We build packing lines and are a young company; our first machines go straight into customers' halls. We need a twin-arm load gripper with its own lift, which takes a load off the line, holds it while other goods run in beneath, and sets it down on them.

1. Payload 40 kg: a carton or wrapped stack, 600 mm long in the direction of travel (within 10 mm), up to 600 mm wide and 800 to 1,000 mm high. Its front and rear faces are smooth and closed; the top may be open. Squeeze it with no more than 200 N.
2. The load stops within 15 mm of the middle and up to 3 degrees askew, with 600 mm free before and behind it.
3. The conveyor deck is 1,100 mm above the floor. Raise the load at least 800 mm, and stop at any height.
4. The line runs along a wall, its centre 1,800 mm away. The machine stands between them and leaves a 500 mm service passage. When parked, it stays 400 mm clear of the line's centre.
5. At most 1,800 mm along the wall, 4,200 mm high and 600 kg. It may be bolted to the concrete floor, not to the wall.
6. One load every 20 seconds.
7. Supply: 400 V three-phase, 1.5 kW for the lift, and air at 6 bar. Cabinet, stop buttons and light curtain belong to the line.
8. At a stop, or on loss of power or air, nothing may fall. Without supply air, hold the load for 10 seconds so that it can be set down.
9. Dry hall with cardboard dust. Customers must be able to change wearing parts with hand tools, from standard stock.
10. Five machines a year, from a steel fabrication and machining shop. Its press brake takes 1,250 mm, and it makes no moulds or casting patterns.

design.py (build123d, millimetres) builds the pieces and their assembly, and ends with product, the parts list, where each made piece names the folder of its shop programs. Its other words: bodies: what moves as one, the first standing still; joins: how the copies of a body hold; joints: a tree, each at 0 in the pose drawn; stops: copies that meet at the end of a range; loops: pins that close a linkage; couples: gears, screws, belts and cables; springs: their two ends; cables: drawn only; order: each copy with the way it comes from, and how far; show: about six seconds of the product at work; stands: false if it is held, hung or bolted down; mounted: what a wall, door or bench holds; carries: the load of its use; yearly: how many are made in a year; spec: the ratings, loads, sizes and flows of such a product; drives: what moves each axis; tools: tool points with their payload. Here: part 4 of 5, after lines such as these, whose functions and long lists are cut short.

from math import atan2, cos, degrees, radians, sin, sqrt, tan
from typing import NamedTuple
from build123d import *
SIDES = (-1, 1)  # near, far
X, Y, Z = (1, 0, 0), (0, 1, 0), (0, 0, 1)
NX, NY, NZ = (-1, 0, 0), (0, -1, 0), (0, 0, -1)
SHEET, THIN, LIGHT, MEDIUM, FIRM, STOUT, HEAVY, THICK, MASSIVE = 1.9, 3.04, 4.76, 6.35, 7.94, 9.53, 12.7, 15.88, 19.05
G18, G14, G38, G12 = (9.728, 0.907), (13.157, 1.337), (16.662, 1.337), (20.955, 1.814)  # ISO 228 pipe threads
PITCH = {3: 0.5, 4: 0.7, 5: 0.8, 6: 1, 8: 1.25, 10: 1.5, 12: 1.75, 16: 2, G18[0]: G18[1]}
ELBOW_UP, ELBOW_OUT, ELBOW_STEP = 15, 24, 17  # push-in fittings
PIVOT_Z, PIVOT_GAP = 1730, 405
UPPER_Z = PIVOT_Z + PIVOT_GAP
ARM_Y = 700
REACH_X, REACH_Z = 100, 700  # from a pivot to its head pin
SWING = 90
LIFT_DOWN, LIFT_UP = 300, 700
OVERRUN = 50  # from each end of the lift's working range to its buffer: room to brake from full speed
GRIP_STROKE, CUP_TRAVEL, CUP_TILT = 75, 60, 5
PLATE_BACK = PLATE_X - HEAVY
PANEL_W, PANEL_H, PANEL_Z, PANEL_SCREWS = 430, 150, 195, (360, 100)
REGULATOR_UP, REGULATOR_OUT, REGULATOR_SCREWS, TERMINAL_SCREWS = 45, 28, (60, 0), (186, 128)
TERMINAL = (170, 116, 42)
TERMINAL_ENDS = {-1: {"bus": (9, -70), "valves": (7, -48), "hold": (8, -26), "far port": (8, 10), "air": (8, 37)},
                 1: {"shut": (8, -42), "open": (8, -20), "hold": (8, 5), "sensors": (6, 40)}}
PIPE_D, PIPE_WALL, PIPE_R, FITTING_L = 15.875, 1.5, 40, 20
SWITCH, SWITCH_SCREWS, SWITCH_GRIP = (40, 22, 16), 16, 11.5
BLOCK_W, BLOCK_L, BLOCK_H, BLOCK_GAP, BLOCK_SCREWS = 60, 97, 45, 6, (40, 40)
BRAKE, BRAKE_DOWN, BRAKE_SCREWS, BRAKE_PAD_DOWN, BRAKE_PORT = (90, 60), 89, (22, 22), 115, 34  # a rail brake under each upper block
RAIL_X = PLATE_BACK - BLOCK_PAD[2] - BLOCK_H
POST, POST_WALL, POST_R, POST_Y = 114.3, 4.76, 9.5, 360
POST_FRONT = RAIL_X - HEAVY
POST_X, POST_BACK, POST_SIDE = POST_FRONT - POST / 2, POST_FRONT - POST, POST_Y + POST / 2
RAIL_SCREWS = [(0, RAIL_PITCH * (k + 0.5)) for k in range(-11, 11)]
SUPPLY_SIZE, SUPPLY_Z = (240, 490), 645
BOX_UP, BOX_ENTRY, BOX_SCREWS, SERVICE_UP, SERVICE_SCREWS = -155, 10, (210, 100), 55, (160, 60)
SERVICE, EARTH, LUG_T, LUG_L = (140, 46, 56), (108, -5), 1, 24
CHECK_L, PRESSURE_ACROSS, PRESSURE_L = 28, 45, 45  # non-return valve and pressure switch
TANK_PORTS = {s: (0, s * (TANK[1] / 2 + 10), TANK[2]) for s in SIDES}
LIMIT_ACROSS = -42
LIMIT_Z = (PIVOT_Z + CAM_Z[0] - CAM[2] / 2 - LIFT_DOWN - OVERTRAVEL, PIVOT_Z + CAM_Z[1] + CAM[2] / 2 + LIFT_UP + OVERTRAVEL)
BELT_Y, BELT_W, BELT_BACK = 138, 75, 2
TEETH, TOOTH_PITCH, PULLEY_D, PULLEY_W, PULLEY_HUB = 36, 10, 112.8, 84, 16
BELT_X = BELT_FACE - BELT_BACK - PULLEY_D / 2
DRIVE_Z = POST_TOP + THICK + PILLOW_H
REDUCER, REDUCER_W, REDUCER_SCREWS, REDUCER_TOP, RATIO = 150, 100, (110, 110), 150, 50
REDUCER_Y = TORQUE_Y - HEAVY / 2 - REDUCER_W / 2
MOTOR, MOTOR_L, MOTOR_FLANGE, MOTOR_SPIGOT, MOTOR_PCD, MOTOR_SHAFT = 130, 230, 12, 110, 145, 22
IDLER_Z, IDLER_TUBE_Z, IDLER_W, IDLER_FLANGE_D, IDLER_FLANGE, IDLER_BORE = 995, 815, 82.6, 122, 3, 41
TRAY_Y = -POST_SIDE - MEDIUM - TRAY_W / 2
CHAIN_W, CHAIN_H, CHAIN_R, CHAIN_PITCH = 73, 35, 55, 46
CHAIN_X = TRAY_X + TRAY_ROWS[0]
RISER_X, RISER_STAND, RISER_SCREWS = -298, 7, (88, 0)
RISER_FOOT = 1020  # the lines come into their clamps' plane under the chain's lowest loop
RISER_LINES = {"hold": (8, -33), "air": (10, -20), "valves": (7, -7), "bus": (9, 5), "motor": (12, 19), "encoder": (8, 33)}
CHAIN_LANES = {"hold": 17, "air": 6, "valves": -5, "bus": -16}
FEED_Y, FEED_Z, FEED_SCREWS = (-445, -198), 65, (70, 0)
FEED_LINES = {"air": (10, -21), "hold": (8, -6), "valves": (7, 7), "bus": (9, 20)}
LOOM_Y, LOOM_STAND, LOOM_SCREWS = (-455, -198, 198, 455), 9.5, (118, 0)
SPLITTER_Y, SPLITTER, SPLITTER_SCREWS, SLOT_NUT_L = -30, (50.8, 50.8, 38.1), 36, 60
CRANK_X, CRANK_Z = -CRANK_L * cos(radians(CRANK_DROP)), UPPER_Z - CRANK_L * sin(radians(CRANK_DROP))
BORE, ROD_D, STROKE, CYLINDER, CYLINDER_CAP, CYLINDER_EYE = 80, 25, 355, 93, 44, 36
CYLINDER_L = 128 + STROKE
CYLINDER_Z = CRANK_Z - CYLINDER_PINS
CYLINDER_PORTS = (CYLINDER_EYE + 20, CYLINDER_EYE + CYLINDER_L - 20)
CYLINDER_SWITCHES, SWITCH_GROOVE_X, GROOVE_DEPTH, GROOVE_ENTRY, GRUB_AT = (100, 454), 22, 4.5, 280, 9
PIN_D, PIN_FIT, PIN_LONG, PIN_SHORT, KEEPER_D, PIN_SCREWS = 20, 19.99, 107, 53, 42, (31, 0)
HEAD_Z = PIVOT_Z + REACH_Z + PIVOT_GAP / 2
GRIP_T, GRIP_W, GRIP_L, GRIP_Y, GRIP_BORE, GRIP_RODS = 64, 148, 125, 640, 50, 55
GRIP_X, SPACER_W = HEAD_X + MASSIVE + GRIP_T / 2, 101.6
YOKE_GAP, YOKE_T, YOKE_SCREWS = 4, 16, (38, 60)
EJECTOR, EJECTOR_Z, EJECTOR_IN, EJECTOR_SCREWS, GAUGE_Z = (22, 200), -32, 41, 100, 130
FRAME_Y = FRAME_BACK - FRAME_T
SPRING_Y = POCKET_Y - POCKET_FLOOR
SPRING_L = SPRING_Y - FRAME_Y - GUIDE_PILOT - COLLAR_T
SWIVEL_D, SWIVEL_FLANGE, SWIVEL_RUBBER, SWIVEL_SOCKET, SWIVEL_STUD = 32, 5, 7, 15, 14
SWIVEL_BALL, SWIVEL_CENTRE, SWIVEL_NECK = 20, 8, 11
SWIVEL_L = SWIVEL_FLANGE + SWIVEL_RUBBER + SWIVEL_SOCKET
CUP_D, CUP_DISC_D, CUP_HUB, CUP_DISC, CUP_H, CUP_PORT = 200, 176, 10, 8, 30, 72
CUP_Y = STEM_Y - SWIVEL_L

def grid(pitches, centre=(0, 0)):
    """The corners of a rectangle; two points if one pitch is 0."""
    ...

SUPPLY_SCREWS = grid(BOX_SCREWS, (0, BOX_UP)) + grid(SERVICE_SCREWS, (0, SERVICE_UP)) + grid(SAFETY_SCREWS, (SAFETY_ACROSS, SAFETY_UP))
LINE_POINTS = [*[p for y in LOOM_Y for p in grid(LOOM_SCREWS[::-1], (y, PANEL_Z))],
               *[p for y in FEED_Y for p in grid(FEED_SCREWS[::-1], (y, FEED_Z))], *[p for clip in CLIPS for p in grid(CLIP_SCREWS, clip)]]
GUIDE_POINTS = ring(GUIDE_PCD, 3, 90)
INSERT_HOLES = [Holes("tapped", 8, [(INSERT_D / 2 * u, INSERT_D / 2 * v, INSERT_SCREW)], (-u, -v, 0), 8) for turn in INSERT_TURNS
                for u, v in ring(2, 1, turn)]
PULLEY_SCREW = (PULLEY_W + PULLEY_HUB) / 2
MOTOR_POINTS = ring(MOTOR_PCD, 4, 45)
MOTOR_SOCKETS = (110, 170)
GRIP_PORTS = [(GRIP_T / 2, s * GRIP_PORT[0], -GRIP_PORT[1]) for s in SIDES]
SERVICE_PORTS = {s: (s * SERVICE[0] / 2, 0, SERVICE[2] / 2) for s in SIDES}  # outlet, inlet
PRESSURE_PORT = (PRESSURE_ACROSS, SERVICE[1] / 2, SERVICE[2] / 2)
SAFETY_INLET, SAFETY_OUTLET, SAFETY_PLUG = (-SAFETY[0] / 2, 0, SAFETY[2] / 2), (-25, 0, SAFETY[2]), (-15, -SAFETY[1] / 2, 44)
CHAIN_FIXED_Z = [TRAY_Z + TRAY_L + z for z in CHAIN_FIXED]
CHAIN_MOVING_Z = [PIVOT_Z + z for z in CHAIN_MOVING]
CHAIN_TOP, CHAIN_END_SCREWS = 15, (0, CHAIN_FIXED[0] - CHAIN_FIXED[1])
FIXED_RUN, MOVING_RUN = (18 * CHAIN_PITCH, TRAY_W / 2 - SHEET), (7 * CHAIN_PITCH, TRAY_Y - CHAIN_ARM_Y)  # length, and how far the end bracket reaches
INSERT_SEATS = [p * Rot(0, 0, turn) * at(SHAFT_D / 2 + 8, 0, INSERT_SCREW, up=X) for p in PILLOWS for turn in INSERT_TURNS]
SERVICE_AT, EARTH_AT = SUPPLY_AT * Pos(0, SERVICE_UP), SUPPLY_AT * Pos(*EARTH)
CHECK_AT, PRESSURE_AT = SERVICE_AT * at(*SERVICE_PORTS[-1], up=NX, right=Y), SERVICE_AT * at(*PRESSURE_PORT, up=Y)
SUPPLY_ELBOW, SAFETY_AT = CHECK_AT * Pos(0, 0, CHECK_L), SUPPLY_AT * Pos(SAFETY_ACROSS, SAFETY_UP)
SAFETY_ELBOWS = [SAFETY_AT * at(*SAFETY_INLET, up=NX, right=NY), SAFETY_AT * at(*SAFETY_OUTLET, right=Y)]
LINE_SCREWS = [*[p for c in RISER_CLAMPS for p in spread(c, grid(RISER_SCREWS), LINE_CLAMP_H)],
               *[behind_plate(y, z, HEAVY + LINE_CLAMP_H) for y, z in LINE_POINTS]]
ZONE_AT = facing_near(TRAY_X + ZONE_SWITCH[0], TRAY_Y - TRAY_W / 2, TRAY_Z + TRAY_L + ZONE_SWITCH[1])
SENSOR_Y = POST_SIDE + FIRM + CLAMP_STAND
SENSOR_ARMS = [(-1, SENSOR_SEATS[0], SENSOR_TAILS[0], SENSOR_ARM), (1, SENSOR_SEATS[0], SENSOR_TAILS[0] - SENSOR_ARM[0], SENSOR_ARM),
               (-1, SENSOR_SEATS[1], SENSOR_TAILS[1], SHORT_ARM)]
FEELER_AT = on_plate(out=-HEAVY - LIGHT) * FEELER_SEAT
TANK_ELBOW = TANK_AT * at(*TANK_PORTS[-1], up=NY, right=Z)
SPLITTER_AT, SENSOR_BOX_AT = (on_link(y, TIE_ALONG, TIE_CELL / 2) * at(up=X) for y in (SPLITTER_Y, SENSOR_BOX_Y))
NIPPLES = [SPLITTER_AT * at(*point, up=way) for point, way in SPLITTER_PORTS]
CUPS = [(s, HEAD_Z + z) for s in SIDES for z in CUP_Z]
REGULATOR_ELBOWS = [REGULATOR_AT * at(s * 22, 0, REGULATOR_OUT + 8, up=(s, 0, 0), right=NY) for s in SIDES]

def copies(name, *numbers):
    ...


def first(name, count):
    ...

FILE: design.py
def share(name, k, each):
    """The k-th lot of a piece's copies, where each lot has so many."""
    return copies(name, *range((k - 1) * each + 1, k * each + 1))


def put(names, way=None, travel=0, **more):
    return {"put": [names] if isinstance(names, str) else names, **({"from": way, "travel": travel} if way else {}), **more}


def group(name, steps, way, travel):
    return [{"group": name, "steps": steps}, put("@" + name, way, travel)]


def made(names, material, finish):
    return {name: {"folder": name.lower().replace(" ", "_"), "material": material, "finish": finish} for name in names.split(", ")}


def standard(names, size, finish="zinc steel"):
    return {name: {"bought": size, "finish": finish} for name in names.split(", ")}


def unit(name, finish, material, grams, *threads, **more):
    return {"bought": name, "finish": finish, "material": material, "grams": grams,
            **({"threads": [t for lot in threads for t in lot]} if threads else {}), **more}


def threads(size, points, along, depth, male=False):
    d, pitch = size if isinstance(size, tuple) else (size, PITCH[size])
    return [{"male": male, "d": d, "pitch": pitch, "from": list(p), "to": [a + depth * b for a, b in zip(p, along)]} for p in points]


def stud(size, length):
    return threads(size, [(0, 0, 0)], NZ, length, male=True)


YELLOW, GREY, DARK, BLACK = "#e6c228 paint", "#9a9a8e paint", "#5c6054 paint", "blackened steel"
S235, AL, CAST = "mild steel S235", "aluminium 6061-T6", "aluminium A380"
ORIGIN = [(0, 0, 0)]
REDUCER_NAME = "right-angle bevel planetary gearbox 50:1, hollow shaft, 350 N m"
MOTOR_NAME = "servo motor 400 V 1.5 kW, 4.5 N m, 3200 rpm, with 24 V 9 N m brake, thermal protector and multiturn absolute encoder"
SWING_NAME = "air cylinder ISO 15552 80 x 355, 12 bar, with cushions, a 5 kN end lock when retracted, spherical eyes and a magnetic piston"
GRIP_NAME = "guided air cylinder 50 x 75, 10 bar, with a magnetic piston"
CUP_NAME = "suction plate 200 NBR, G1/2, side port G1/4"
SWIVEL_NAME = "ball swivel for suction plates, M12 to G1/2, 5 degrees, with rubber return"
TORQUE_NAME = "rubber-metal bush 10 x 25 x 24"
CHAIN_NAME = "cable chain 25 x 57, radius 55"
PILLOW_NAME = "pillow block bearing UCP207-22"
ELBOW = unit("push-in elbow G1/4", "#20242e plastic", "PBT-GF30", 20, stud(G14, 8))

# Every screw but the earth screw is fitted with medium threadlocker or a lock nut, and every pipe thread with its sealing ring or sealant.
PIECES = {
    **made("Foot plate, Post, Gusset, Post cap, Cross tube, Idler tube, Buffer post, Buffer cap, Mounting pad, Rail strip", S235, GREY),
    **made("Torque arm, Supply plate, Clamp pad, Tray bracket, Bracket base, Bracket cheek, Sensor bracket", S235, GREY),
    **made("Carriage plate, Leg rib, Upright rib, Limit cam, Chain arm, Stop plate, Hub, Arm foot, Foot cap, Arm tube, Link tube, Link cap",
           S235, YELLOW),
    **made("Block pad, Brake pad, Buffer seat, Eye block, Crank, Arm pad, Link pad", S235, YELLOW),
    **made("Head angle, Pin block, Rail carrier, Beam, Beam cap, Runner pad, Holder plate, Holder frame", AL, YELLOW),
    **made("Idler roller, Belt block, Crossbar plate, Tie plate, Grip spacer", AL, "aluminium"),
    **made("Crossbar, Tie bar", "aluminium 6063-T6", "aluminium"),
    **made("Back cover, Hatch", "aluminium 5052-H32", DARK),
    **made("Splitter", AL, "black paint"),
    **made("Spring pocket", "acetal (POM)", "white plastic"),
    **made("Yoke collar", "steel C45", BLACK),
    **made("Valve panel", AL, GREY),
    **made("Chain tray", "galvanised steel DX51D", "zinc steel"),
    **made("Idler fork, Keeper plate", S235, "zinc steel"),
    **made("Sleeve, Drive sleeve, End washer", S235, BLACK),
    **made("Drive shaft, Pivot shaft", "steel C45", "steel"),
    **{name: unit(f"hardened and ground shaft 20 h6 x {length}, with an M8 thread in one end", "steel", "bearing steel 100Cr6", grams,
                  threads(8, ORIGIN, NZ, 18))
       for name, length, grams in (("Long pin", PIN_LONG, 254), ("Short pin", PIN_SHORT, 121))},
    **made("Sensor arm, Short sensor arm, Air pipe", "stainless steel 304", "stainless steel"),
    **made("Stem guide", "phosphor bronze", "bronze"),
    **made("Spring", "stainless steel 304", "stainless steel"),
    **made("Stem", "stainless steel 303", "stainless steel"),
    **standard("Limit screw, Load sensor screw", "ISO4762 M4x16"),
    **standard("Zone screw, Vacuum switch screw", "ISO4762 M4x20"),
    **standard("Box screw, Ejector screw", "ISO4762 M4x30"),
    **standard("Splitter screw", "ISO4762 M4x45"),
    **standard("Supply screw", "ISO4762 M5x12"),
    **standard("Valve screw", "ISO4762 M5x16"),
    **standard("Line clamp screw", "ISO4762 M5x25"),
    **standard("Earth screw", "ISO4762 M6x8"),
    **standard("Sensor bracket screw", "ISO4762 M6x16"),
    **standard("Panel screw", "ISO4762 M6x20"),
    **standard("Tow screw, Grip rail screw, Runner screw", "ISO4762 M6x25"),
    **standard("Arm clamp screw", "ISO4762 M6x40"),
    **standard("Pipe clamp screw", "ISO4762 M6x60"),
    **standard("Holder screw", "ISO4762 M6x12", BLACK),
    **standard("Yoke screw", "ISO4762 M8x20", BLACK),
    **standard("Block screw, Brake screw, Keeper screw", "ISO4762 M8x20"),
    **standard("Rail screw, Motor screw, Pad screw", "ISO4762 M8x25"),
    **standard("Belt plate screw", "ISO4762 M8x30"),
    **standard("Stop screw", "ISO4762 M8x40"),
    **standard("Grip screw", "ISO4762 M8x100"),
    **standard("Tank screw", "ISO4762 M10x20"),
    **standard("Torque screw", "ISO4762 M10x35"),
    **standard("Reducer screw", "ISO4762 M10x110"),
    **standard("Head screw", "ISO4762 M12x30", BLACK),
    **standard("Pillow screw", "ISO4762 M12x35", BLACK),
    **standard("Cover screw, Hatch screw", "ISO7380 M4x8"),
    **standard("Duct screw, Idler screw", "ISO7380 M5x10"),
    **standard("Pin screw", "ISO7380 M5x16"),
    **standard("Chain screw, Tray screw", "ISO7380 M6x16"),
    **standard("Bracket screw", "ISO7380 M10x25", BLACK),
    **standard("Guide screw", "ISO10642 M5x20"),
    **standard("Core screw", "ISO10642 M8x30"),
    **standard("Belt block screw", "ISO10642 M10x30"),
    **standard("Switch screw", "ISO4026 M3x8", BLACK),
    **standard("Insert screw", "ISO4026 M8x8", BLACK),
    **standard("Pulley screw", "ISO4026 M8x12", BLACK),
    **standard("Hub bolt", "ISO4017 M16x35"),
    **standard("Tension bolt", "ISO4017 M16x180"),
    **standard("Zone nut", "ISO10511 M4"),
    **standard("Guide nut", "ISO7040 M5"),
    **standard("Tray nut", "ISO7040 M6"),
    **standard("Tension nut", "ISO4032 M16"),
    **standard("Hatch nut", "CLINCH M4"),
    **standard("Pillow dowel, Head dowel", "ISO2338 6x30", "steel"),
    **standard("Pad washer", "ISO7089 M8"),
    **standard("Torque washer", "ISO7089 M10"),
    **standard("Pillow washer", "ISO7089 M12", BLACK),
    **standard("Hub washer", "ISO7089 M16"),
    "Idler shim": unit("pack of shim rings DIN 988 20 x 28, made up to 3", "steel", "steel DC01", 7),
    **{name: unit("deep groove ball bearing 6204-2RS, sealed on both sides", "steel", "bearing steel 100Cr6", grams)
       for name, grams in (("Outer ring", 80), ("Inner ring", 30))},
    **{name: unit("parallel key DIN 6885 A 10 x 8 x 70", "steel", "steel C45", 43) for name in ("Drive key", "Hub key")},
    "Stem key": unit("parallel key DIN 6885 A 5 x 5 x 50", "steel", "stainless steel 316", 10),
    "Bush": unit("flanged wrapped plain bearing bush 20 x 23 x 21.5, steel with PTFE lining, 140 MPa", "tin", "steel DC01", 20),
    "Hole plug": unit("ribbed blanking plug for a 14 hole", "#b8b8b4 plastic", "LDPE", 1),
    "Lift buffer": unit("polyurethane buffer 50 x 40, M10", "black rubber", "TPU", 110, stud(10, 10)),
    "Swing buffer": unit("rubber buffer 25 x 16, M6 x 18", "black rubber", "rubber NR", 20, stud(6, 18)),
    "Rail": unit("profile rail size 30 x 1720, hardened and ground", "steel", "bearing steel 100Cr6", 7690),
    "Guide block": unit("linear ball guide block size 30 with wipers", "steel", "bearing steel 100Cr6", 880,
                        threads(8, [(x, y, BLOCK_H) for x, y in grid(BLOCK_SCREWS)], NZ, 10)),
    "Rail brake": unit("rail brake size 30, spring-applied, 2000 N, opened by air from 4 bar", "steel", "steel C45", 1500,
                       threads(8, [(x, y, BLOCK_H) for x, y in grid(BRAKE_SCREWS)], NZ, 10)),
    "Grip rail": unit("profile rail size 25 x 170, hardened and ground", "steel", "bearing steel 100Cr6", 545),
    "Runner": unit("flanged linear ball guide block size 25 with wipers, 330 N m", "steel", "bearing steel 100Cr6", 590),
    "Pillow block": unit(PILLOW_NAME, "black paint", "cast iron", 1300),
    "Pillow insert": unit(PILLOW_NAME, BLACK, "bearing steel 100Cr6", 300, *[threads(8, h.points, h.along, 6) for h in INSERT_HOLES]),
    "Pulley": unit("toothed pulley AT10, 36 teeth, for a 75 belt", "aluminium", AL, 2000, threads(8, [(-30, 0, PULLEY_SCREW)], X, 12.5)),
    "Phasing pulley": unit("toothed pulley AT10, 36 teeth, for a 75 belt, bored 60 for a locking bush", "aluminium", AL, 1650),
    "Locking bush": unit("self-centring cone clamping bush 1 3/8 in x 60, 700 N m", "steel", "steel C45", 620),
    "Torque bush": unit(TORQUE_NAME, "black rubber", "rubber NR", 20),
    "Torque core": unit(TORQUE_NAME, "steel", S235, 23),
    "Belt": unit("toothed belt 75 AT10, polyurethane with steel cords", "#eeeee4 plastic", "TPU", 1850),
    "Belt plate": unit("toothed belt clamping plate 75 AT10, 110 x 200", "aluminium", AL, 780),
    "Reducer": unit(REDUCER_NAME, "black paint", CAST, 6000, threads(8, [(x, y, REDUCER_TOP) for x, y in MOTOR_POINTS], NZ, 17)),
    "Reducer output": unit(REDUCER_NAME, "steel", "case-hardening steel 16MnCr5", 2400),
    "Reducer input": unit(REDUCER_NAME, "steel", "case-hardening steel 16MnCr5", 1100),
    "Motor": unit(MOTOR_NAME, "black paint", CAST, 6800),
    "Motor rotor": unit(MOTOR_NAME, "steel", "steel C45", 2400),
    "Swing cylinder": unit(SWING_NAME, "aluminium", "aluminium 6063-T6", 4200, threads(G38, [(0, CYLINDER / 2, z) for z in CYLINDER_PORTS], NY, 12)),
    "Swing piston": unit(SWING_NAME, "chrome", "steel C45", 2600),
    "Grip cylinder": unit(GRIP_NAME, "aluminium", "aluminium 6063-T6", 2200, threads(G14, GRIP_PORTS, NX, 11)),
    "Grip yoke": unit(GRIP_NAME, "steel", "steel C45", 1900, threads(8, [(x, y, YOKE_GAP + YOKE_T) for x, y in grid(YOKE_SCREWS)], NZ, YOKE_T)),
    "Swivel ball": unit(SWIVEL_NAME, "zinc steel", "steel C45", 85, threads(12, [(0, 0, -SWIVEL_L)], NZ, SWIVEL_STUD, male=True)),
    "Swivel rubber": unit(SWIVEL_NAME, "black rubber", "rubber NBR", 5),
    "Swivel socket": unit(SWIVEL_NAME, "zinc steel", "steel C45", 110, threads(G12, ORIGIN, Z, SWIVEL_STUD, male=True)),
    "Cup plate": unit(CUP_NAME, "#8c9088 paint", AL, 600, threads(G12, ORIGIN, Z, CUP_HUB + CUP_DISC),
                      threads(G14, [(0, -CUP_PORT, CUP_HUB - 4)], Z, CUP_DISC + 4)),
    "Cup seal": unit(CUP_NAME, "#6c6e66 rubber", "rubber NBR", 220),
    "Ejector": unit("compact vacuum ejector, -85 kPa, with 24 V normally open suction valve, blow-off valve, filter, check valve and silencer",
                    "aluminium", AL, 220,
                    *[threads(G14, [(0, EJECTOR_Z + s * EJECTOR[1] / 2, EJECTOR[0] / 2)], (0, -s, 0), 10) for s in SIDES]),
    **{name: ELBOW for name in ("Tank elbow", "Regulator elbow", "Ejector elbow", "Cup elbow")},
    "Grip elbow": unit("push-in elbow G1/4 with one-way flow control", "#20242e plastic", "PBT-GF30", 35, stud(G14, 8)),
    "Supply elbow": unit("push-in elbow G3/8 with three outlets", "#20242e plastic", "PBT-GF30", 60, stud(G38, 8)),
    "Safety elbow": unit("push-in elbow G3/8", "#20242e plastic", "PBT-GF30", 30, stud(G38, 8)),
    "Splitter fitting": unit("straight push-in fitting G1/8 for 8", "#20242e plastic", "PBT-GF30", 12, stud(G18, 5.5)),
    "Non return valve": unit("non-return valve G3/8", "brass", "brass CW614N", 60, stud(G38, 9), threads(G38, [(0, 0, CHECK_L)], NZ, 12)),
    "Pressure switch": unit("electronic pressure switch 24 V, G1/4, set to 5 bar", "stainless steel", "stainless steel 304", 60, stud(G14, 8)),
    "Safety valve": unit("two-channel monitored safety exhaust solenoid valve with soft start, G3/8, 24 V 4 W", "aluminium", CAST, 1100,
                         threads(G38, [SAFETY_INLET], X, 12), threads(G38, [SAFETY_OUTLET], NZ, 12)),
    "Bleed valve": unit("lockable ball valve G1/4", "brass", "brass CW614N", 70, stud(G14, 8)),
    "Inlet plug": unit("air coupling plug DN 7.2, G3/8", "brass", "brass CW614N", 25, stud(G38, 9)),
    "Earth lug": unit("ring terminal M6 with toothed face, 4 mm2", "tin", "copper", 3),
    "Riser clamp": unit("comb clamp for six lines", "black plastic", "PA6", 30),
    "Feed clamp": unit("comb clamp for four lines", "black plastic", "PA6", 25),
    "Small clamp": unit("comb clamp for two lines", "black plastic", "PA6", 14),
    "Loom clamp": unit("comb clamp for eight lines", "black plastic", "PA6", 40),
    **{name: unit("cable tie 4.8 x 360", "#d8d8d0 plastic", "PA66", 2) for name in ("Lower tie", "Upper tie", "Bar tie")},
    "Twin elbow": unit("push-in elbow G1/4 with two outlets", "#20242e plastic", "PBT-GF30", 30, stud(G14, 8)),
    "Flow control": unit("flow control with pilot check valve G3/8 and manual release", "#20242e plastic", "PBT-GF30", 70, stud(G38, 8)),
    "Cylinder switch": unit("magnetic cylinder switch 24 V for a T-slot", "black plastic", "PA6", 10,
                            threads(3, [(0, GRUB_AT, GROOVE_DEPTH)], NZ, 2 * GROOVE_DEPTH - 0.2)),
    "Limit switch": unit("inductive switch 24 V, 8 range from its top", "#70747a plastic", "PBT-GF30", 30),
    "Zone switch": unit("inductive switch 24 V, 8 range from its end", "#70747a plastic", "PBT-GF30", 30),
    "Load sensor": unit("optical load sensor 24 V", "#d8601c plastic", "PBT-GF30", 30),
    "Vacuum switch": unit("vacuum switch 24 V", "#b8b8b4 plastic", "PC", 30),
    "Photocell": unit("photocell 24 V with tube clamp", "#8c9088 plastic", "ABS", 40),
    "Arm clamp": unit("pipe clamp DIN 3015 for 5/8 in", "#9a9a8e plastic", "PP", 30),
    "Pipe clamp": unit("pipe clamp DIN 3015 for 5/8 in, with spacer", "#d8d8d0 plastic", "PP", 50),
    "Grommet": unit("cable grommet for a 10 bore", "black rubber", "rubber EPDM", 2),
    "Pipe fitting": unit("push-in reducer 5/8 in to 8 with collet clamp", "#20242e plastic", "PBT-GF30", 20),
    "Air tank": unit("air reservoir 10 l, 11 bar, aluminium", "aluminium", "aluminium 5052-H32", 2800,
                     *[threads(G14, [port], (0, -s, 0), 12) for s, port in TANK_PORTS.items()]),
    "Connector box": unit("connector box IP65 with terminals, earth bar, 24 V fuses, two cable entry frames and three sockets, 400 V 16 A",
                          "#c8c8c0 paint", CAST, 1800),
    "Service unit": unit("air service unit G3/8 with lockable shut-off valve, filter and regulator", "aluminium", CAST, 1500,
                         *[threads(G38, [port], (-s, 0, 0), 12) for s, port in SERVICE_PORTS.items()], threads(G14, [PRESSURE_PORT], NY, 10)),
    "Regulator": unit("filter regulator G1/4, 10 bar", "aluminium", CAST, 450,
                      *[threads(G14, [(s * 22, 0, REGULATOR_OUT + 8)], (-s, 0, 0), 10) for s in SIDES]),
    "Valve terminal": unit("valve terminal 24 V with bus node, 16 inputs, 4 outputs, six valve places on a separate supply, and two air zones",
                           "#70747a plastic", "PA6-GF30", 1400),
    "Duct": unit("slotted wiring duct 40 x 25", "black plastic", "PVC", 130),
    "Sensor box": unit("passive distribution box 24 V, six M8 sockets and an M12 trunk", "black plastic", "PBT-GF30", 110),
    "Slot nut": unit("slot nut 6, 60 long, 2 x M4", "zinc steel", S235, 22, threads(4, [(x, y, 0) for x, y in grid((SPLITTER_SCREWS, 0))], NZ, 5.2)),
    **{f"Chain {name} run": unit(f"{CHAIN_NAME}: links with the {name} end bracket and its strain relief", "black plastic", "PA6-GF30",
                                 round(0.8 * length), threads(6, [(0, y, reach) for y in CHAIN_END_SCREWS], NZ, 18))
       for name, (length, reach) in (("fixed", FIXED_RUN), ("moving", MOVING_RUN))},
}

NAMES = {1: "near", 2: "far"}
CARRIAGE_LINE_SCREWS = first("Line clamp screw", len(LINE_SCREWS))[-len(LINE_POINTS):]
SENSOR_TUBES = ["Sensor arm-1", "Sensor arm-2", "Short sensor arm-1"]
BODIES = {
    "mast": ["Post-1"],
    "carriage": [
        "Carriage plate-1", "Chain arm-1", "Chain moving run-1", "Stop plate-1", "Valve panel-1", "Regulator-1", "Valve terminal-1", "Duct-1",
        "Air pipe-1", "Sensor bracket-1", "Load sensor-1",
        *[c for name, count in (
            ("Guide block", 4), ("Leg rib", 2), ("Upright rib", 2), ("Limit cam", 2), ("Block screw", 16), ("Belt block", 2), ("Belt block screw", 4),
            ("Belt plate", 2), ("Belt plate screw", 12), ("Stop screw", 4), ("Panel screw", 4), ("Regulator elbow", 2), ("Valve screw", 6),
            ("Duct screw", 2), ("Pipe clamp", 2), ("Pipe clamp screw", 4), ("Pipe fitting", 2), ("Sensor bracket screw", 2), ("Load sensor screw", 2),
            ("Bracket base", 2), ("Bracket cheek", 4), ("Bracket screw", 8), ("Pillow block", 4), ("Pillow washer", 8), ("Pillow screw", 8),
            ("Short pin", 2), ("Tow screw", 2), ("Loom clamp", 4), ("Feed clamp", 2), ("Small clamp", 3), ("Block pad", 2), ("Brake pad", 2),
            ("Rail brake", 2), ("Brake screw", 8), ("Pillow dowel", 8))
          for c in first(name, count)],
        *share("Pin screw", 3, 4), *share("Keeper plate", 3, 2), *share("Keeper screw", 3, 2), *CARRIAGE_LINE_SCREWS],
    "drive shaft": ["Drive shaft-1", "Reducer output-1", *first("Drive key", 2), "Pulley-1", "Pulley screw-1", "Phasing pulley-1", "Locking bush-1",
                    "Drive sleeve-1", "End washer-11", "Hub washer-5", "Hub bolt-5",
                    *copies("Pillow insert", 5, 6, 7), *copies("Insert screw", *range(9, 15))],
    "rotor": ["Motor rotor-1", "Reducer input-1"],
    "arms": ["Crossbar-1", *first("Core screw", 4),
             *[c for name in ("Arm foot", "Foot cap", "Buffer seat", "Swing buffer", "Arm tube", "Arm pad", "Crossbar plate")
               for c in first(name, 2)]],
    "links": ["Tie bar-1", "Splitter-1", "Sensor box-1", *first("Crank", 4), *copies("Core screw", 5, 6), *copies("Short pin", 3, 4),
              *share("Pin screw", 4, 4), *share("Keeper plate", 4, 2), *share("Keeper screw", 4, 2), *first("Splitter fitting", 9),
              *first("Bar tie", 3),
              *[c for name in ("Link tube", "Link cap", "Link pad", "Tie plate", "Slot nut", "Splitter screw", "Box screw", "Lower tie", "Upper tie")
                for c in first(name, 2)]],
}
for k, body in ((1, "arms"), (2, "links")):
    BODIES[body] += [f"Pivot shaft-{k}", *share("Bush", k, 4), *share("Pad screw", k, 4), *share("Pad washer", k, 4), *share("Insert screw", k, 4),
                     *[c for name in ("Hub key", "Sleeve", "Hub", "End washer", "Hub washer", "Hub bolt", "Eye block", "Pillow insert")
                       for c in share(name, k, 2)]]


def lot(k, *contents):
    return [c for name, each in contents for c in share(name, k, each)]


for k, side in NAMES.items():
    BODIES[f"{side} idler"] = lot(k, ("Idler roller", 1), ("Outer ring", 2))
    BODIES[f"{side} barrel"] = lot(k, ("Swing cylinder", 1), ("Flow control", 2), ("Cylinder switch", 2), ("Switch screw", 2))
    BODIES[f"{side} piston"] = lot(k, ("Swing piston", 1))
    BODIES[f"{side} head"] = lot(k, ("Head angle", 1), ("Pin block", 2), ("Head screw", 4), ("Grip spacer", 1), ("Grip cylinder", 1),
                                 ("Grip screw", 4), ("Grip elbow", 2), ("Ejector", 1), ("Ejector screw", 2), ("Ejector elbow", 1), ("Twin elbow", 1),
                                 ("Vacuum switch", 1), ("Vacuum switch screw", 2), ("Long pin", 2), ("Pin screw", 4), ("Head dowel", 6),
                                 ("Keeper plate", 2), ("Keeper screw", 2),
                                 ("Rail carrier", 1), ("Grip rail", 1), ("Grip rail screw", 3))
    BODIES[f"{side} head"] += [f"Cylinder switch-{k + 4}", f"Switch screw-{k + 4}"]
    BODIES[f"{side} beam"] = lot(k, ("Grip yoke", 1), ("Beam", 1), ("Beam cap", 2), ("Yoke screw", 4), ("Holder plate", 2), ("Holder frame", 2),
                                 ("Holder screw", 8), ("Spring", 2), ("Stem guide", 2), ("Guide screw", 6), ("Guide nut", 6), ("Spring pocket", 2),
                                 ("Hole plug", 8), ("Yoke collar", 4), ("Runner pad", 1), ("Runner", 1), ("Runner screw", 4))
for k in range(1, 5):
    BODIES[f"cup {k}"] = lot(k, ("Stem", 1), ("Stem key", 1), ("Swivel ball", 1), ("Swivel rubber", 1))
    BODIES[f"plate {k}"] = lot(k, ("Swivel socket", 1), ("Cup plate", 1), ("Cup seal", 1), ("Cup elbow", 1))

# Steel is welded by MAG and aluminium by MIG: fillets, and flare bevels along the tubes' round corners
WELDS = [("Idler tube-1", "Buffer post-1"), ("Buffer post-1", "Buffer cap-1"), ("Cross tube-2", "Mounting pad-1"),
         ("Carriage plate-1", "Chain arm-1"), ("Cross tube-1", "Mounting pad-2"), ("Cross tube-1", "Mounting pad-3"), ("Cross tube-3", "Post cap-3"),
         *[("Post-1", c) for c in ("Mounting pad-4", "Supply plate-1", *first("Tray bracket", 4))]]
for k in NAMES:
    WELDS += [(f"Post-{k}", c) for c in ("Idler tube-1", *first("Cross tube", 3),
                                         *lot(k, ("Foot plate", 1), ("Gusset", 2), ("Post cap", 1), ("Rail strip", 1), ("Clamp pad", 1)))]
    WELDS += [(f"Foot plate-{k}", c) for c in share("Gusset", k, 2)]
    WELDS += [("Carriage plate-1", c) for c in lot(k, ("Leg rib", 1), ("Upright rib", 1), ("Limit cam", 1), ("Block pad", 1), ("Brake pad", 1))]
    WELDS += [(f"Bracket base-{k}", c) for c in share("Bracket cheek", k, 2)]
    WELDS += [(f"Beam-{k}", c) for c in lot(k, ("Beam cap", 2), ("Runner pad", 1))]
    WELDS += [(f"Arm foot-{k}", f"{name}-{k}") for name in ("Hub", "Foot cap", "Buffer seat", "Arm tube")]
    WELDS += [(f"Arm tube-{k}", f"{name}-{k}") for name in ("Eye block", "Arm pad")]
    WELDS += [(f"Link tube-{k}", c) for c in (f"Hub-{k + 2}", f"Eye block-{k + 2}", f"Link cap-{k}", f"Link pad-{k}")]
    WELDS += [(f"Hub-{k + 2}", c) for c in share("Crank", k, 2)]
WELDS += [(f"Holder plate-{k}", f"Holder frame-{k}") for k in range(1, 5)]
JOINS = [
    *[[a, b, "weld"] for a, b in WELDS],
    *[[c, f"Eye block-{k}", "press"] for k in range(1, 5) for c in share("Bush", k, 2)],
    *[[c, f"Idler roller-{k}", "press"] for k in NAMES for c in share("Outer ring", k, 2)],
    *[[c, "Carriage plate-1", "press"] for c in first("Pillow dowel", 8)],
    *[[c, f"Head angle-{k}", "press"] for k in NAMES for c in share("Head dowel", k, 6)],
    *[[c, f"Beam-{k}", "press"] for k in NAMES for c in share("Hole plug", k, 8)],
    *[[c, "Back cover-1", "press"] for c in first("Hatch nut", 4)],
    ["Torque bush-1", "Torque arm-1", "press"],
    *[["Locking bush-1", c, "clamp"] for c in ("Drive shaft-1", "Phasing pulley-1")],
    *[[tube, f"{name}-{k}", "clamp"] for k, tube in enumerate(SENSOR_TUBES, 1) for name in ("Arm clamp", "Photocell")],
    *[["Air pipe-1", c, "clamp"] for c in first("Pipe clamp", 2)],
    *[["Air pipe-1", c, "clamp"] for c in first("Pipe fitting", 2)],  # a toothed collet bites, and an O-ring seals
    *[[f"{name}-{k}", f"Link tube-{k}", "tie"] for k in NAMES for name in ("Lower tie", "Upper tie")],
    *[[c, "Tie bar-1", "tie"] for c in first("Bar tie", 3)],
    *[[f"Grommet-{k}", tube, "press"] for k, tube in enumerate(SENSOR_TUBES, 1)],
    *[[f"Stem key-{k}", f"Stem-{k}", "press"] for k in range(1, 5)],
    *[[f"Cup seal-{k}", f"Cup plate-{k}", "snap"] for k in range(1, 5)],  # the rubber is stretched over the rim
]


def hinge(name, on, moves, point, axis=Y, **more):
    return {"name": name, "type": "hinge", "on": on, "moves": moves, "at": point, "axis": axis, **more}


def slide(name, on, moves, point, axis, low, high):
    return {"name": name, "type": "slide", "on": on, "moves": moves, "at": point, "axis": axis, "range": [low, high]}


JOINTS = [
    slide("lift", "mast", "carriage", (RAIL_X, 0, PIVOT_Z), Z, -LIFT_DOWN - OVERRUN, LIFT_UP + OVERRUN),
    hinge("drive shaft", "mast", "drive shaft", (BELT_X, 0, DRIVE_Z)),
    hinge("rotor", "mast", "rotor", (BELT_X, REDUCER_Y, DRIVE_Z + REDUCER_TOP), Z),
    hinge("swing", "carriage", "arms", (0, 0, PIVOT_Z), range=[0, SWING]),
    hinge("upper pivot", "carriage", "links", (0, 0, UPPER_Z)),
]
LOOPS, SPRINGS = [], []
STOPS = [{"joint": "lift", "at": -LIFT_DOWN - OVERRUN, "between": ["Stop plate-1", "Lift buffer-1"]},
         {"joint": "lift", "at": LIFT_UP + OVERRUN, "between": ["Stop plate-1", "Lift buffer-2"]},
         # The swing ends in the cylinders' own cushions, set by the rod eyes; both rubber buffers then just touch the plate
         {"joint": "swing", "at": SWING, "between": ["Swing buffer-1", "Carriage plate-1"]}]
for (k, side), s in zip(NAMES.items(), SIDES):
    JOINTS += [
        hinge(f"{side} idler", "mast", f"{side} idler", (BELT_X, s * BELT_Y, IDLER_Z)),
        hinge(f"{side} head", "arms", f"{side} head", (REACH_X, s * ARM_Y, PIVOT_Z + REACH_Z)),
        hinge(f"{side} barrel", "carriage", f"{side} barrel", (CRANK_X, s * ARM_Y, CYLINDER_Z)),
        slide(f"{side} piston", f"{side} barrel", f"{side} piston", (CRANK_X, s * ARM_Y, CYLINDER_Z + CYLINDER_L), Z, 0, 2 * (UPPER_Z - CRANK_Z)),
        slide(f"{side} grip", f"{side} head", f"{side} beam", (GRIP_X, s * GRIP_Y, HEAD_Z), (0, -s, 0), 0, GRIP_STROKE)]
    LOOPS += [{"between": [f"{side} head", "links"], "at": (REACH_X, s * ARM_Y, UPPER_Z + REACH_Z), "axis": Y},
              {"between": [f"{side} piston", "links"], "at": (CRANK_X, s * ARM_Y, CRANK_Z), "axis": Y}]
    STOPS += [{"joint": f"{side} grip", "at": end, "between": [f"Grip yoke-{k}", f"Grip cylinder-{k}"]} for end in (0, GRIP_STROKE)]
for k, (s, z) in enumerate(CUPS, 1):
    beam = f"{NAMES[(k + 1) // 2]} beam"
    JOINTS.append(slide(f"cup {k}", beam, f"cup {k}", (GRIP_X, s * FRAME_Y, z), (0, s, 0), 0, CUP_TRAVEL))
    JOINTS.append({"name": f"plate {k}", "type": "ball", "on": f"cup {k}", "moves": f"plate {k}", "at": (GRIP_X, s * (CUP_Y + SWIVEL_CENTRE), z),
                   "axis": (0, -s, 0), "range": {way: [-CUP_TILT, CUP_TILT] for way in ("tilt", "lean", "turn")},
                   "holds_by": [f"Swivel rubber-{k}", f"Swivel socket-{k}"]})
    STOPS += [{"joint": f"cup {k}", "at": end, "between": [f"{name}-{k}", f"Stem guide-{k}"]}
              for end, name in ((0, "Stem"), (CUP_TRAVEL, "Swivel ball"))]
    SPRINGS.append({"copy": f"Spring-{k}", "from": [beam, (GRIP_X, s * SPRING_Y, z)], "to": [f"cup {k}", (GRIP_X, s * (SPRING_Y - SPRING_L), z)]})

# Lift: 4.5 N m x 50 x 0.9 on a pitch radius of 57.3; the servo drive limits the peak to the gearbox's 350 N m.
#   The controller works from -300 to 700. Besides the motor's brake, two rail brakes hold the carriage with 4000 N whenever the air is off.
# Swing: both cylinders, not only the one named, pull with 2720 N each at 0.6 MPa on 177 of lever at the least. They work the upper links,
#   and the arms follow through the heads. Upright, the cylinders' end locks hold the arms without air; lowered, they lie on their stops.
#   In between, the brake is the four pilot check valves
# Grip: both yokes run their full stroke, from 681 to 531 between the lips, and the plates' springs take up the rest: a load of 600 may stand
#   25 aside or 5 degrees askew, and 570 to 630 suit. Friction under 5800 N of suction carries it, and each runner takes 55 N m of its 330.
#   The load is held with the arms down; upright, they are parked empty.
DRIVES = [
    {"joint": "lift", "by": ["Motor-1", "Motor rotor-1"], "rated": 3500, "peak": 6100, "speed": 384, "brake": True},
    {"joint": "swing", "by": ["Swing cylinder-1", "Swing piston-1"], "rated": 960, "peak": 1060, "speed": 30, "brake": True},
    *[{"joint": f"{side} grip", "by": [f"Grip cylinder-{k}", f"Grip yoke-{k}"], "rated": 1170, "peak": 1170, "speed": 100}
      for k, side in NAMES.items()]]
COUPLES = [
    {"follows": "drive shaft", "drive": "lift", "ratio": -360 / (TEETH * TOOTH_PITCH), "between": ["Belt plate-1", "Pulley-1"], "belt": "Belt-1"},
    {"follows": "rotor", "drive": "drive shaft", "ratio": RATIO, "between": ["Reducer input-1", "Reducer output-1"], "unit": True},
    *[{"follows": f"{side} idler", "drive": "drive shaft", "between": [f"Idler roller-{k}", pulley], "belt": f"Belt-{k}"}
      for (k, side), pulley in zip(NAMES.items(), ("Pulley-1", "Phasing pulley-1"))]]


# ---- Order of assembly
def ways(k):
    """Outward and inward, on side k."""
    return (NY, Y) if k == 1 else (Y, NY)


def axis_of(place):
    return tuple(place.z_axis.direction)


def mast_steps():
    steps = [put("Post-1"), put([*first("Cross tube", 3), "Idler tube-1"], Y, 50), put("Post-2", Y, 50), put(first("Foot plate", 2), NZ, 50),
             put(copies("Gusset", 1, 3), NX, 200), put(copies("Gusset", 2, 4), X, 200), put(first("Post cap", 3), Z, 50),
             put([*first("Rail strip", 2), "Buffer post-1"], X, 100), put("Buffer cap-1", Z, 50),
             put("Mounting pad-1", NZ, 50), put(copies("Mounting pad", 2, 3), Z, 50),
             put(["Mounting pad-4", "Supply plate-1", "Clamp pad-1", *first("Tray bracket", 4)], NY, 50), put("Clamp pad-2", Y, 50)]
    return [*steps, put("Lift buffer-1", Z, 30), put("Lift buffer-2", NZ, 30), put(first("Rail", 2), X, 50),
            put(first("Rail screw", 2 * len(RAIL_SCREWS)), X, 50), put(copies("Guide block", 2, 4), NZ, 970),
            put(first("Rail brake", 2), NZ, 860), put(copies("Guide block", 1, 3), NZ, 490)]


def bearing_steps(n, out, travel):
    screws = zip(share("Insert screw", n, 2), INSERT_SEATS[2 * n - 2:])
    return [put([f"Pillow block-{n}", f"Pillow insert-{n}"], out, travel), *[put(c, axis_of(seat), 20) for c, seat in screws]]

def drive_steps():
    shaft = [put("Drive shaft-1"), *bearing_steps(7, Y, 440), put("Drive key-2", X, 20), put("Pulley-1", NY, 490), put("Pulley screw-1", NX, 30),
             put("Phasing pulley-1", Y, 340), put("Locking bush-1", Y, 310), *bearing_steps(5, NY, 240), *bearing_steps(6, Y, 90),
             put("Drive sleeve-1", NY, 180), put("Drive key-1", X, 20)]
    gearbox = [put("Torque arm-1"), put(["Torque bush-1", "Torque core-1"], NY, 30),
               put(["Reducer-1", "Reducer output-1", "Reducer input-1"], NY, 30), put(first("Reducer screw", 4), NY, 130)]
    steps = [*group("drive shaft", shaft, Z, 160), put(first("Pillow washer", 14)[8:], Z, 80), put(first("Pillow screw", 14)[8:], Z, 100),
             *group("gearbox", gearbox, NY, 130), put(["End washer-11", "Torque washer-1"], NY, 30), put("Hub washer-5", NY, 30),
             put(["Hub bolt-5", "Torque screw-1"], NY, 50),
             put(["Motor-1", "Motor rotor-1"], Z, 60), put(first("Motor screw", 4), Z, 40)]
    for k in NAMES:
        out, _ = ways(k)
        (near, far), (lock, upper, lower) = share("Outer ring", k, 2), share("Tension nut", k, 3)
        roller = [put(f"Idler roller-{k}"), put([near, near.replace("Outer", "Inner")], NY, 30), put([far, far.replace("Outer", "Inner")], Y, 30)]
        under, over, inside = copies("End washer", 3 * k + 2, 3 * k + 3, 3 * k + 4)
        fork = [put(f"Idler fork-{k}"), put(inside, Z, 120), put(f"Tension bolt-{k}", Z, 290), put(lock, NZ, 190), put(upper, NZ, 150),
                *group(f"roller {k}", roller, Z, 120), put(share("Idler shim", k, 2), Z, 120), put(f"Long pin-{4 + k}", out, 130),
                put(f"Keeper plate-{8 + k}", out, 20), put(share("Idler screw", k, 2), out, 20), put(f"Keeper screw-{8 + k}", out, 40)]
        steps += [put(over, Z, 20), *group(f"idler {k}", fork, Z, 130), put(under, NZ, 60), put(lower, NZ, 50)]
    return [*steps, put(first("Belt", 2), in_place="threaded")]


def carriage_steps():
    weld = [put("Carriage plate-1"), put([*first("Block pad", 2), *first("Brake pad", 2)], NX, 30),
            put([*first("Leg rib", 2), *first("Upright rib", 2), *first("Limit cam", 2), "Chain arm-1"], NX, 50)]
    for k in NAMES:
        weld += group(f"bracket {k}", [put(f"Bracket base-{k}"), *[put(c, NX, 50) for c in share("Bracket cheek", k, 2)]], NX, 60)
    weld += [put(first("Bracket screw", 8), X, 40), put(first("Belt block", 2), NX, 50), put(first("Belt block screw", 4), X, 40),
             put("Sensor bracket-1", NX, 20), put(first("Sensor bracket screw", 2), NX, 30), put("Load sensor-1", axis_of(FEELER_AT), 30),
             put(first("Load sensor screw", 2), axis_of(FEELER_AT), 30), put(first("Pillow dowel", 8), X, 30),
             put([*first("Loom clamp", 4), *first("Feed clamp", 2), *first("Small clamp", 3)], NX, 30), put(CARRIAGE_LINE_SCREWS, NX, 35)]
    panel = [put("Valve panel-1"), put("Valve terminal-1", NX, 30), put(copies("Valve screw", 3, 4, 5, 6), NX, 50), put("Regulator-1", X, 30),
             put(first("Valve screw", 2), X, 60), put("Regulator elbow-1", NY, 20), put("Regulator elbow-2", Y, 20)]
    pipe = [put("Air pipe-1"), put("Pipe clamp-2", NY, 410), put("Pipe clamp-1", NY, 100), put("Pipe fitting-1", NY, 30),
            put("Pipe fitting-2", Z, 30)]
    # The carriage's lines are laid in their clamps on the bench. Its blocks find their line on the rails before their screws are tightened.
    return [*group("carriage", weld, X, 320), put(first("Block screw", 16) + first("Brake screw", 8), X, 40),
            put(first("Belt plate", 2), NX, 30), put(first("Belt plate screw", 12), NX, 40), put("Stop plate-1", NX, 30),
            put(first("Stop screw", 4), NX, 45), *group("panel", panel, X, 80), put(first("Panel screw", 4), X, 30), put("Duct-1", X, 30),
            put(first("Duct screw", 2), X, 40), *group("pipe", pipe, X, 60), put(first("Pipe clamp screw", 4), X, 70)]


def arm_steps():
    steps = []
    for k in NAMES:  # the lower shaft, then the upper one
        shaft = [put(f"Pivot shaft-{k}"), *bearing_steps(2 * k - 1, NY, 250), *bearing_steps(2 * k, Y, 250),
                 put(f"Sleeve-{2 * k - 1}", NY, 200), put(f"Sleeve-{2 * k}", Y, 200), put(share("Hub key", k, 2), X, 20)]
        steps += [*group(f"shaft {k}", shaft, X, 100), put(share("Pillow washer", k, 4), X, 80), put(share("Pillow screw", k, 4), X, 100)]
    for k in NAMES:
        out, inn = ways(k)
        arm = [put(f"Hub-{k}"), put(f"Arm foot-{k}", X, 50), put(f"Foot cap-{k}", X, 20), put(f"Buffer seat-{k}", NZ, 20),
               put(f"Arm tube-{k}", Z, 50), put(f"Eye block-{k}", Z, 50), put(f"Arm pad-{k}", inn, 20),
               put(f"Bush-{2 * k - 1}", NY, 30), put(f"Bush-{2 * k}", Y, 30), put(f"Swing buffer-{k}", NZ, 25)]
        link = [put(f"Hub-{k + 2}"), *[put(c, (-1, 0, -1), 50) for c in share("Crank", k, 2)], put(f"Link tube-{k}", Z, 50),
                put(f"Link cap-{k}", Z, 20), put(f"Eye block-{k + 2}", X, 50), put(f"Link pad-{k}", inn, 20), put(f"Bush-{2 * k + 3}", NY, 30),
                put(f"Bush-{2 * k + 4}", Y, 30)]
        steps += [*group(f"arm {k}", arm, out, 130), *group(f"link {k}", link, out, 130),
                  *[put(copies(name, k, k + 2), out, 50) for name in ("End washer", "Hub washer", "Hub bolt")]]
    tie = [put("Tie bar-1"), put("Slot nut-1", NY, 680), put("Slot nut-2", Y, 380), put(["Splitter-1", "Sensor box-1"], X, 30),
           put(first("Splitter screw", 2) + first("Box screw", 2), axis_of(SPLITTER_AT), 55),
           *[put(c, axis_of(place), 15) for c, place in zip(first("Splitter fitting", 9), NIPPLES)],
           put("Tie plate-1", NY, 20), put("Tie plate-2", Y, 20), put("Core screw-5", NY, 40), put("Core screw-6", Y, 40)]
    bar = [put("Crossbar-1"), put("Crossbar plate-1", NY, 20), put("Crossbar plate-2", Y, 20), put(copies("Core screw", 1, 2), NY, 40),
           put(copies("Core screw", 3, 4), Y, 40)]
    # Both bars are sawn to the gap measured between their pads.
    steps += [*group("tie bar", tie, X, 180), *group("crossbar", bar, X, 80)]
    steps += [put(copies(name, *numbers), way, 35) for name in ("Pad washer", "Pad screw")
              for numbers, way in (((1, 2, 5, 6), Y), ((3, 4, 7, 8), NY))]
    for k in NAMES:
        out, inn = ways(k)
        cylinder = [put(lot(k, ("Swing cylinder", 1), ("Swing piston", 1))),
                    *[put(c, path=[(0, 0, GROOVE_ENTRY - z), (0, 20 * inn[1], 0)])
                      for c, z in zip(share("Cylinder switch", k, 2), CYLINDER_SWITCHES)],
                    put(lot(k, ("Switch screw", 2), ("Flow control", 2)), inn, 20)]
        steps += [*group(f"cylinder {k}", cylinder, NX, 120), put(copies("Short pin", k, k + 2), out, 70),
                  put(copies("Keeper plate", k + 4, k + 6), out, 20),
                  put(share("Pin screw", k + 4, 2) + share("Pin screw", k + 6, 2), out, 25),
                  put(copies("Keeper screw", k + 4, k + 6), out, 40)]
    return steps


def head_steps(k):
    out, inn = ways(k)
    beam = [put(f"Beam-{k}"), put(f"Beam cap-{2 * k - 1}", NZ, 20), put(f"Beam cap-{2 * k}", Z, 20), put(f"Runner pad-{k}", NX, 20),
            put(f"Runner-{k}", NX, 20), put(share("Runner screw", k, 4), NX, 40), put(share("Spring pocket", k, 2), inn, 80)]
    for n in (2 * k - 1, 2 * k):
        beam += group(f"holder {n}", [put(f"Holder plate-{n}"), put(f"Holder frame-{n}", inn, 30)], inn, 30)
    beam += [put(share("Holder screw", k, 8), out, 100), put(share("Hole plug", k, 8), out, 15), put(share("Spring", k, 2), inn, 170)]
    for n in (2 * k - 1, 2 * k):
        beam += group(f"stem {n}", [put(f"Stem-{n}"), put(f"Stem key-{n}", (out[1], 0, 0), 10)], inn, 100)
        beam += [put(f"Stem guide-{n}", inn, 150), put(share("Guide screw", n, 3), inn, 100),
                 *[put(c, path=[(0, 12 * out[1], 0), (120 * out[1] * (1 if x > -1 else -1), 0, 0)])
                   for c, (x, _) in zip(share("Guide nut", n, 3), GUIDE_POINTS)]]
        beam += [put(lot(n, ("Swivel ball", 1), ("Swivel rubber", 1), ("Swivel socket", 1)), inn, 30)]
        beam += group(f"suction plate {n}", [put([f"Cup plate-{n}", f"Cup seal-{n}"]), put(f"Cup elbow-{n}", out, 20)], inn, 50)
    head = [put(f"Head angle-{k}"), put(share("Pin block", k, 2), NX, 40), put(share("Head screw", k, 4), X, 40), put(f"Rail carrier-{k}", NX, 50),
            put(share("Head dowel", k, 6), X, 40), put(f"Grip rail-{k}", X, 40), put(share("Grip rail screw", k, 3), X, 40),
            put(f"Grip spacer-{k}", X, 20),
            put([f"Grip cylinder-{k}", f"Grip yoke-{k}"], X, 30), put(f"Cylinder switch-{k + 4}", out, 100), put(f"Switch screw-{k + 4}", X, 15),
            put(share("Grip screw", k, 4), X, 120), put(share("Grip elbow", k, 2), X, 20),
            *group(f"ejector {k}", [put(f"Ejector-{k}"), put(f"Twin elbow-{k}", NZ, 20), put(f"Ejector elbow-{k}", Z, 20)], out, 30),
            put(f"Vacuum switch-{k}", out, 20), put(lot(k, ("Ejector screw", 2), ("Vacuum switch screw", 2)), out, 40)]
    return [*group(f"head {k}", head, X, 150), put(share("Long pin", k, 2), out, 130),
            put(share("Keeper plate", k, 2), out, 20), put(share("Pin screw", k, 4), out, 25), put(share("Keeper screw", k, 2), out, 40),
            *group(f"beam {k}", beam, inn, 180), put(share("Yoke collar", k, 4), inn, 100), put(share("Yoke screw", k, 4), inn, 100)]


def fitting_steps():
    steps = [put(["Connector box-1", "Service unit-1", "Safety valve-1"], NY, 50), put(first("Supply screw", len(SUPPLY_SCREWS)), NY, 100),
             put("Inlet plug-1", X, 20), put("Pressure switch-1", Z, 20), put(["Non return valve-1", "Safety elbow-1"], NX, 20),
             put("Supply elbow-1", NX, 20), put("Safety elbow-2", NY, 20), put("Earth lug-1", NY, 15), put("Earth screw-1", NY, 20),
             put("Air tank-1", Z, 30), put(first("Tank screw", 2), Z, 30), put("Tank elbow-1", NY, 20), put("Bleed valve-1", Y, 20),
             put("Chain tray-1", NX, 100), put("Chain tray-2", NX, 100), put(first("Tray screw", 8), Y, 30), put(first("Tray nut", 8), NY, 20),
             put("Zone switch-1", NY, 20), put(first("Zone screw", 2), NY, 40), put(first("Zone nut", 2), Y, 15),
             put("Chain fixed run-1", X, 70), put("Chain moving run-1", Z, 1100), put(first("Chain screw", 2) + first("Tow screw", 2), NY, 30),
             put(first("Limit switch", 2), X, 30), put(first("Limit screw", 4), X, 28)]
    for k, (tube, (s, *_)) in enumerate(zip(SENSOR_TUBES, SENSOR_ARMS), 1):
        steps += [*group(f"photocell {k}", [put(tube), put(f"Arm clamp-{k}", (-s, 0, 0), 100), put(f"Photocell-{k}", Z, 30),
                                            put(f"Grommet-{k}", (-s, 0, 0), 20)], (0, s, 0), 50),
                  put(share("Arm clamp screw", k, 2), (0, s, 0), 50)]
    return steps


LINE_STEPS = [put(first("Riser clamp", 4), Y, 30), put(share("Line clamp screw", 1, 8), Y, 35),
              put([*first("Lower tie", 2), *first("Upper tie", 2), *first("Bar tie", 3)], in_place="tied")]
COVER_STEPS = [*group("cover", [put("Back cover-1"), put(first("Hatch nut", 4), X, 10)], NX, 30), put(first("Cover screw", 10), NX, 30),
               put("Hatch-1", NX, 30), put(first("Hatch screw", 4), NX, 30)]
ORDER = [*mast_steps(), *drive_steps(), *carriage_steps(), *fitting_steps(), *arm_steps(), *head_steps(1), *head_steps(2), *LINE_STEPS, *COVER_STEPS]


# ---- Lines
def run(body, d, *corners, r=0):
    """The points and directions of a line that is tied to one body, with each corner rounded to over three diameters."""
    points = [Vector(c) for c in corners]
    legs = [(b - a).normalized() for a, b in zip(points, points[1:])]
    stations = [(points[0], legs[0])]
    for corner, before, after in zip(points[1:], legs, legs[1:]):
        cut = max(r, 3.4 * d) * tan(radians(before.get_angle(after)) / 2)
        stations += [(corner - before * cut, before), (corner + after * cut, after)]
    return [[body, [round(c, 1) for c in p], [round(c, 3) for c in way]] for p, way in [*stations, (points[-1], legs[-1])]]


def mouth(elbow, ahead=0, outlet=0):
    return (elbow * Pos(ELBOW_OUT + ahead, 0, ELBOW_UP + outlet * ELBOW_STEP)).position


def enters(body, elbow, outlet=0):
    return [[body, tuple(mouth(elbow, 0, outlet)), tuple(mouth(elbow) - mouth(elbow, 1))]]


def line(d, finish, *runs):
    return {"d": d, "finish": finish, "through": [station for part in runs for station in part]}


BLUE, JET, PALE, POWER, FEEDBACK = "#22346e plastic", "black rubber", "#b8b4a8 plastic", "#8a8478 rubber", "#6c7468 rubber"
GREEN_YELLOW = "#8cb428 plastic"
BOX_TOP, RISER_Y = SUPPLY_Z + BOX_UP + 70 + BOX_ENTRY, RISER_STAND - POST_SIDE
BEHIND_X, TERMINAL_Y, TERMINAL_Z = PLATE_BACK - LOOM_STAND, TERMINAL[0] / 2, PIVOT_Z + PANEL_Z
TOW_X = CHAIN_X + 2 * CHAIN_R
FIXED_END, MOVING_END = CHAIN_FIXED_Z[1] - FIXED_RUN[0], CHAIN_MOVING_Z[1] - MOVING_RUN[0]


def riser(name):
    """A line's diameter, and its x in the clamps on the tray's brackets."""
    d, across = RISER_LINES[name]
    return d, RISER_X + across


def box_entry(across, out, z=BOX_TOP):
    """A point on or above the connector box's cable entry frames."""
    return POST_X + across, -POST_SIDE - MEDIUM - out, z


def terminal_socket(end, name, z=None):
    """A socket in the valve terminal's bottom (-1) or top (1), or the point at height z in line with it."""
    return BEHIND_X, TERMINAL_ENDS[end][name][1], z or TERMINAL_Z + end * TERMINAL[1] / 2


def mast_lines():
    """Motor, encoder, limit switches, earth, down to the connector box"""
    lines, plug, side = [], REDUCER_Y + MOTOR / 2 + 30, -POST_SIDE - 9
    for name, finish, across, loop, socket in (("motor", POWER, -88, 50, MOTOR_SOCKETS[0]), ("encoder", FEEDBACK, -75, 70, MOTOR_SOCKETS[1])):
        (d, x), z = riser(name), DRIVE_Z + REDUCER_TOP + socket
        lines.append(line(d, finish, run("mast", d, box_entry(across, 72), box_entry(across, 72, 700), box_entry(across, 95, 800),
                                         box_entry(across, 95, 930), (x, RISER_Y, RISER_FOOT), (x, RISER_Y, DRIVE_Z - 130),
                                         (x - 15, plug + loop, DRIVE_Z + 30), (BELT_X, plug + loop, DRIVE_Z + 150), (BELT_X, plug + loop, z),
                                         (BELT_X, plug, z))))
    home = [[box_entry(87, out, top), box_entry(87, out)] for out, top in ((46, 905), (53, 915), (60, 800), (67, 690), (74, 780))]
    for z, back, way in zip(LIMIT_Z, (-205, -213), home):
        x, y, z = POST_FRONT + 8, LIMIT_ACROSS - POST_Y, z - SWITCH[0] / 2
        turn = z - (30 if z < PIVOT_Z else 160)  # the upper one passes under the torque arm's pad
        lines.append(line(4, JET, run("mast", 4, (x, y, z), (x, y, turn), (x, side, turn - 30), (back, side, turn - 60),
                                      (back, side, way[0][2] + 10), *way)))
    x, y, z = (EARTH_AT * Pos(0, -LUG_L, 3.2)).position
    lines.append(line(4, GREEN_YELLOW, run("mast", 4, (x, y, z), (x, y, z - 10), box_entry(87, 15, BOX_TOP + 10), box_entry(87, 15))))
    x, y, z = (ZONE_AT * Pos(-SWITCH[0] / 2, 0, 4)).position
    lines.append(line(4, JET, run("mast", 4, (x, y, z), (x - 18, y, z), (x - 18, y, 1050), box_entry(-130, 62, 700), box_entry(-90, 58, 620),
                                  box_entry(-90, 58))))
    for (s, (_, z), tail, (length, rise)), way in zip(SENSOR_ARMS, home[2:]):
        y, tip, out, front = s * SENSOR_Y, tail + s * length, tail - s * 18, POST_FRONT + 4
        cut = PIPE_R * (1 - tan(radians(22.5))) + 0.5  # the lead follows the tube's bend
        inside = run("mast", 4, (tip, y, z + rise), (tip, y, z + cut), (tip - s * cut, y, z), (tail, y, z), r=PIPE_R)
        across = [(out, y, z - 90)]
        if s > 0:  # under the buffer post, and round the supply plate
            across = [(out, y, 745), (front, y, 745), (front, 60 - POST_Y, 745), box_entry(135, -40, 745), box_entry(135, 67, 745)]
        lines.append(line(4, JET, inside[:-1], run("mast", 4, (tail, y, z), (out, y, z), *across, *way)))
    return lines


def supply_lines():
    """Air to the safety valve and the tank; the leads of the safety valve and the pressure switch"""
    outlet, port = mouth(SUPPLY_ELBOW, 0, 1), mouth(TANK_ELBOW)
    plug, gauge = (SAFETY_AT * Pos(*SAFETY_PLUG)).position, (PRESSURE_AT * Pos(0, 0, PRESSURE_L)).position
    return [line(10, BLUE, run("mast", 10, mouth(SUPPLY_ELBOW), mouth(SAFETY_ELBOWS[0]))),
            line(8, BLUE, run("mast", 8, outlet, (outlet.X, outlet.Y, 770), (outlet.X, -370, 770), (outlet.X, port.Y, 640), (port.X, port.Y, 640),
                              port)),
            line(6, JET, run("mast", 6, plug, plug - Vector(0, 0, 30), box_entry(-75, 61, 740), box_entry(-75, 61))),
            line(4, JET, run("mast", 4, gauge, gauge + Vector(0, 0, 30), box_entry(78, 60, gauge.Z + 30), box_entry(78, 60)))]


def chain_lines():
    """The drives' air, the ejectors' air, the valves' switched supply and the bus: up the tray's brackets, down the chain, across the carriage."""
    def loop(y):
        return [["mast", (CHAIN_X, y, FIXED_END), NZ], ["carriage", (TOW_X, y, MOVING_END), Z]]

    hold, air, inlet = mouth(SUPPLY_ELBOW, 0, 2), mouth(SAFETY_ELBOWS[1]), mouth(REGULATOR_ELBOWS[0])
    starts = {"hold": [hold, (hold.X, hold.Y, 900)], "air": [air, (air.X, air.Y, 900), (riser("air")[1], air.Y + 25, 960)],
              **{name: [box_entry(across, out), box_entry(across, out, 595), box_entry(aside, 8, 660), box_entry(aside, 8, 900)]
                 for name, across, out, aside in (("valves", -88, 12, -139), ("bus", -78, 24, -121))}}
    lines = []
    for k, (name, lane) in enumerate(CHAIN_LANES.items()):
        (d, x), y, top, z = riser(name), TRAY_Y + lane, CHAIN_FIXED_Z[1] + 60 + 12 * k, PIVOT_Z + FEED_Z + FEED_LINES[name][1]
        if name == "air":
            end = [(BEHIND_X, inlet.Y - 45, z), (inlet.X + 12, inlet.Y - 45, z), (inlet.X, inlet.Y, 1890), inlet]
        else:
            end = [terminal_socket(-1, name, z), terminal_socket(-1, name)]
        lines.append(line(d, BLUE if name in ("hold", "air") else JET,
                          run("mast", d, *starts[name], (x, RISER_Y, RISER_FOOT), (x, RISER_Y, top), (CHAIN_X, y, top), (CHAIN_X, y, CHAIN_FIXED_Z[0])),
                          loop(y), run("carriage", d, (TOW_X, y, 1820), (TOW_X, y, 1880), (-220, y, 1880), (-175, y, z), (BEHIND_X, -510, z), *end)))
    return [*lines, *[line(16, "black plastic", loop(TRAY_Y + s * (CHAIN_W / 2 - 6))) for s in SIDES]]
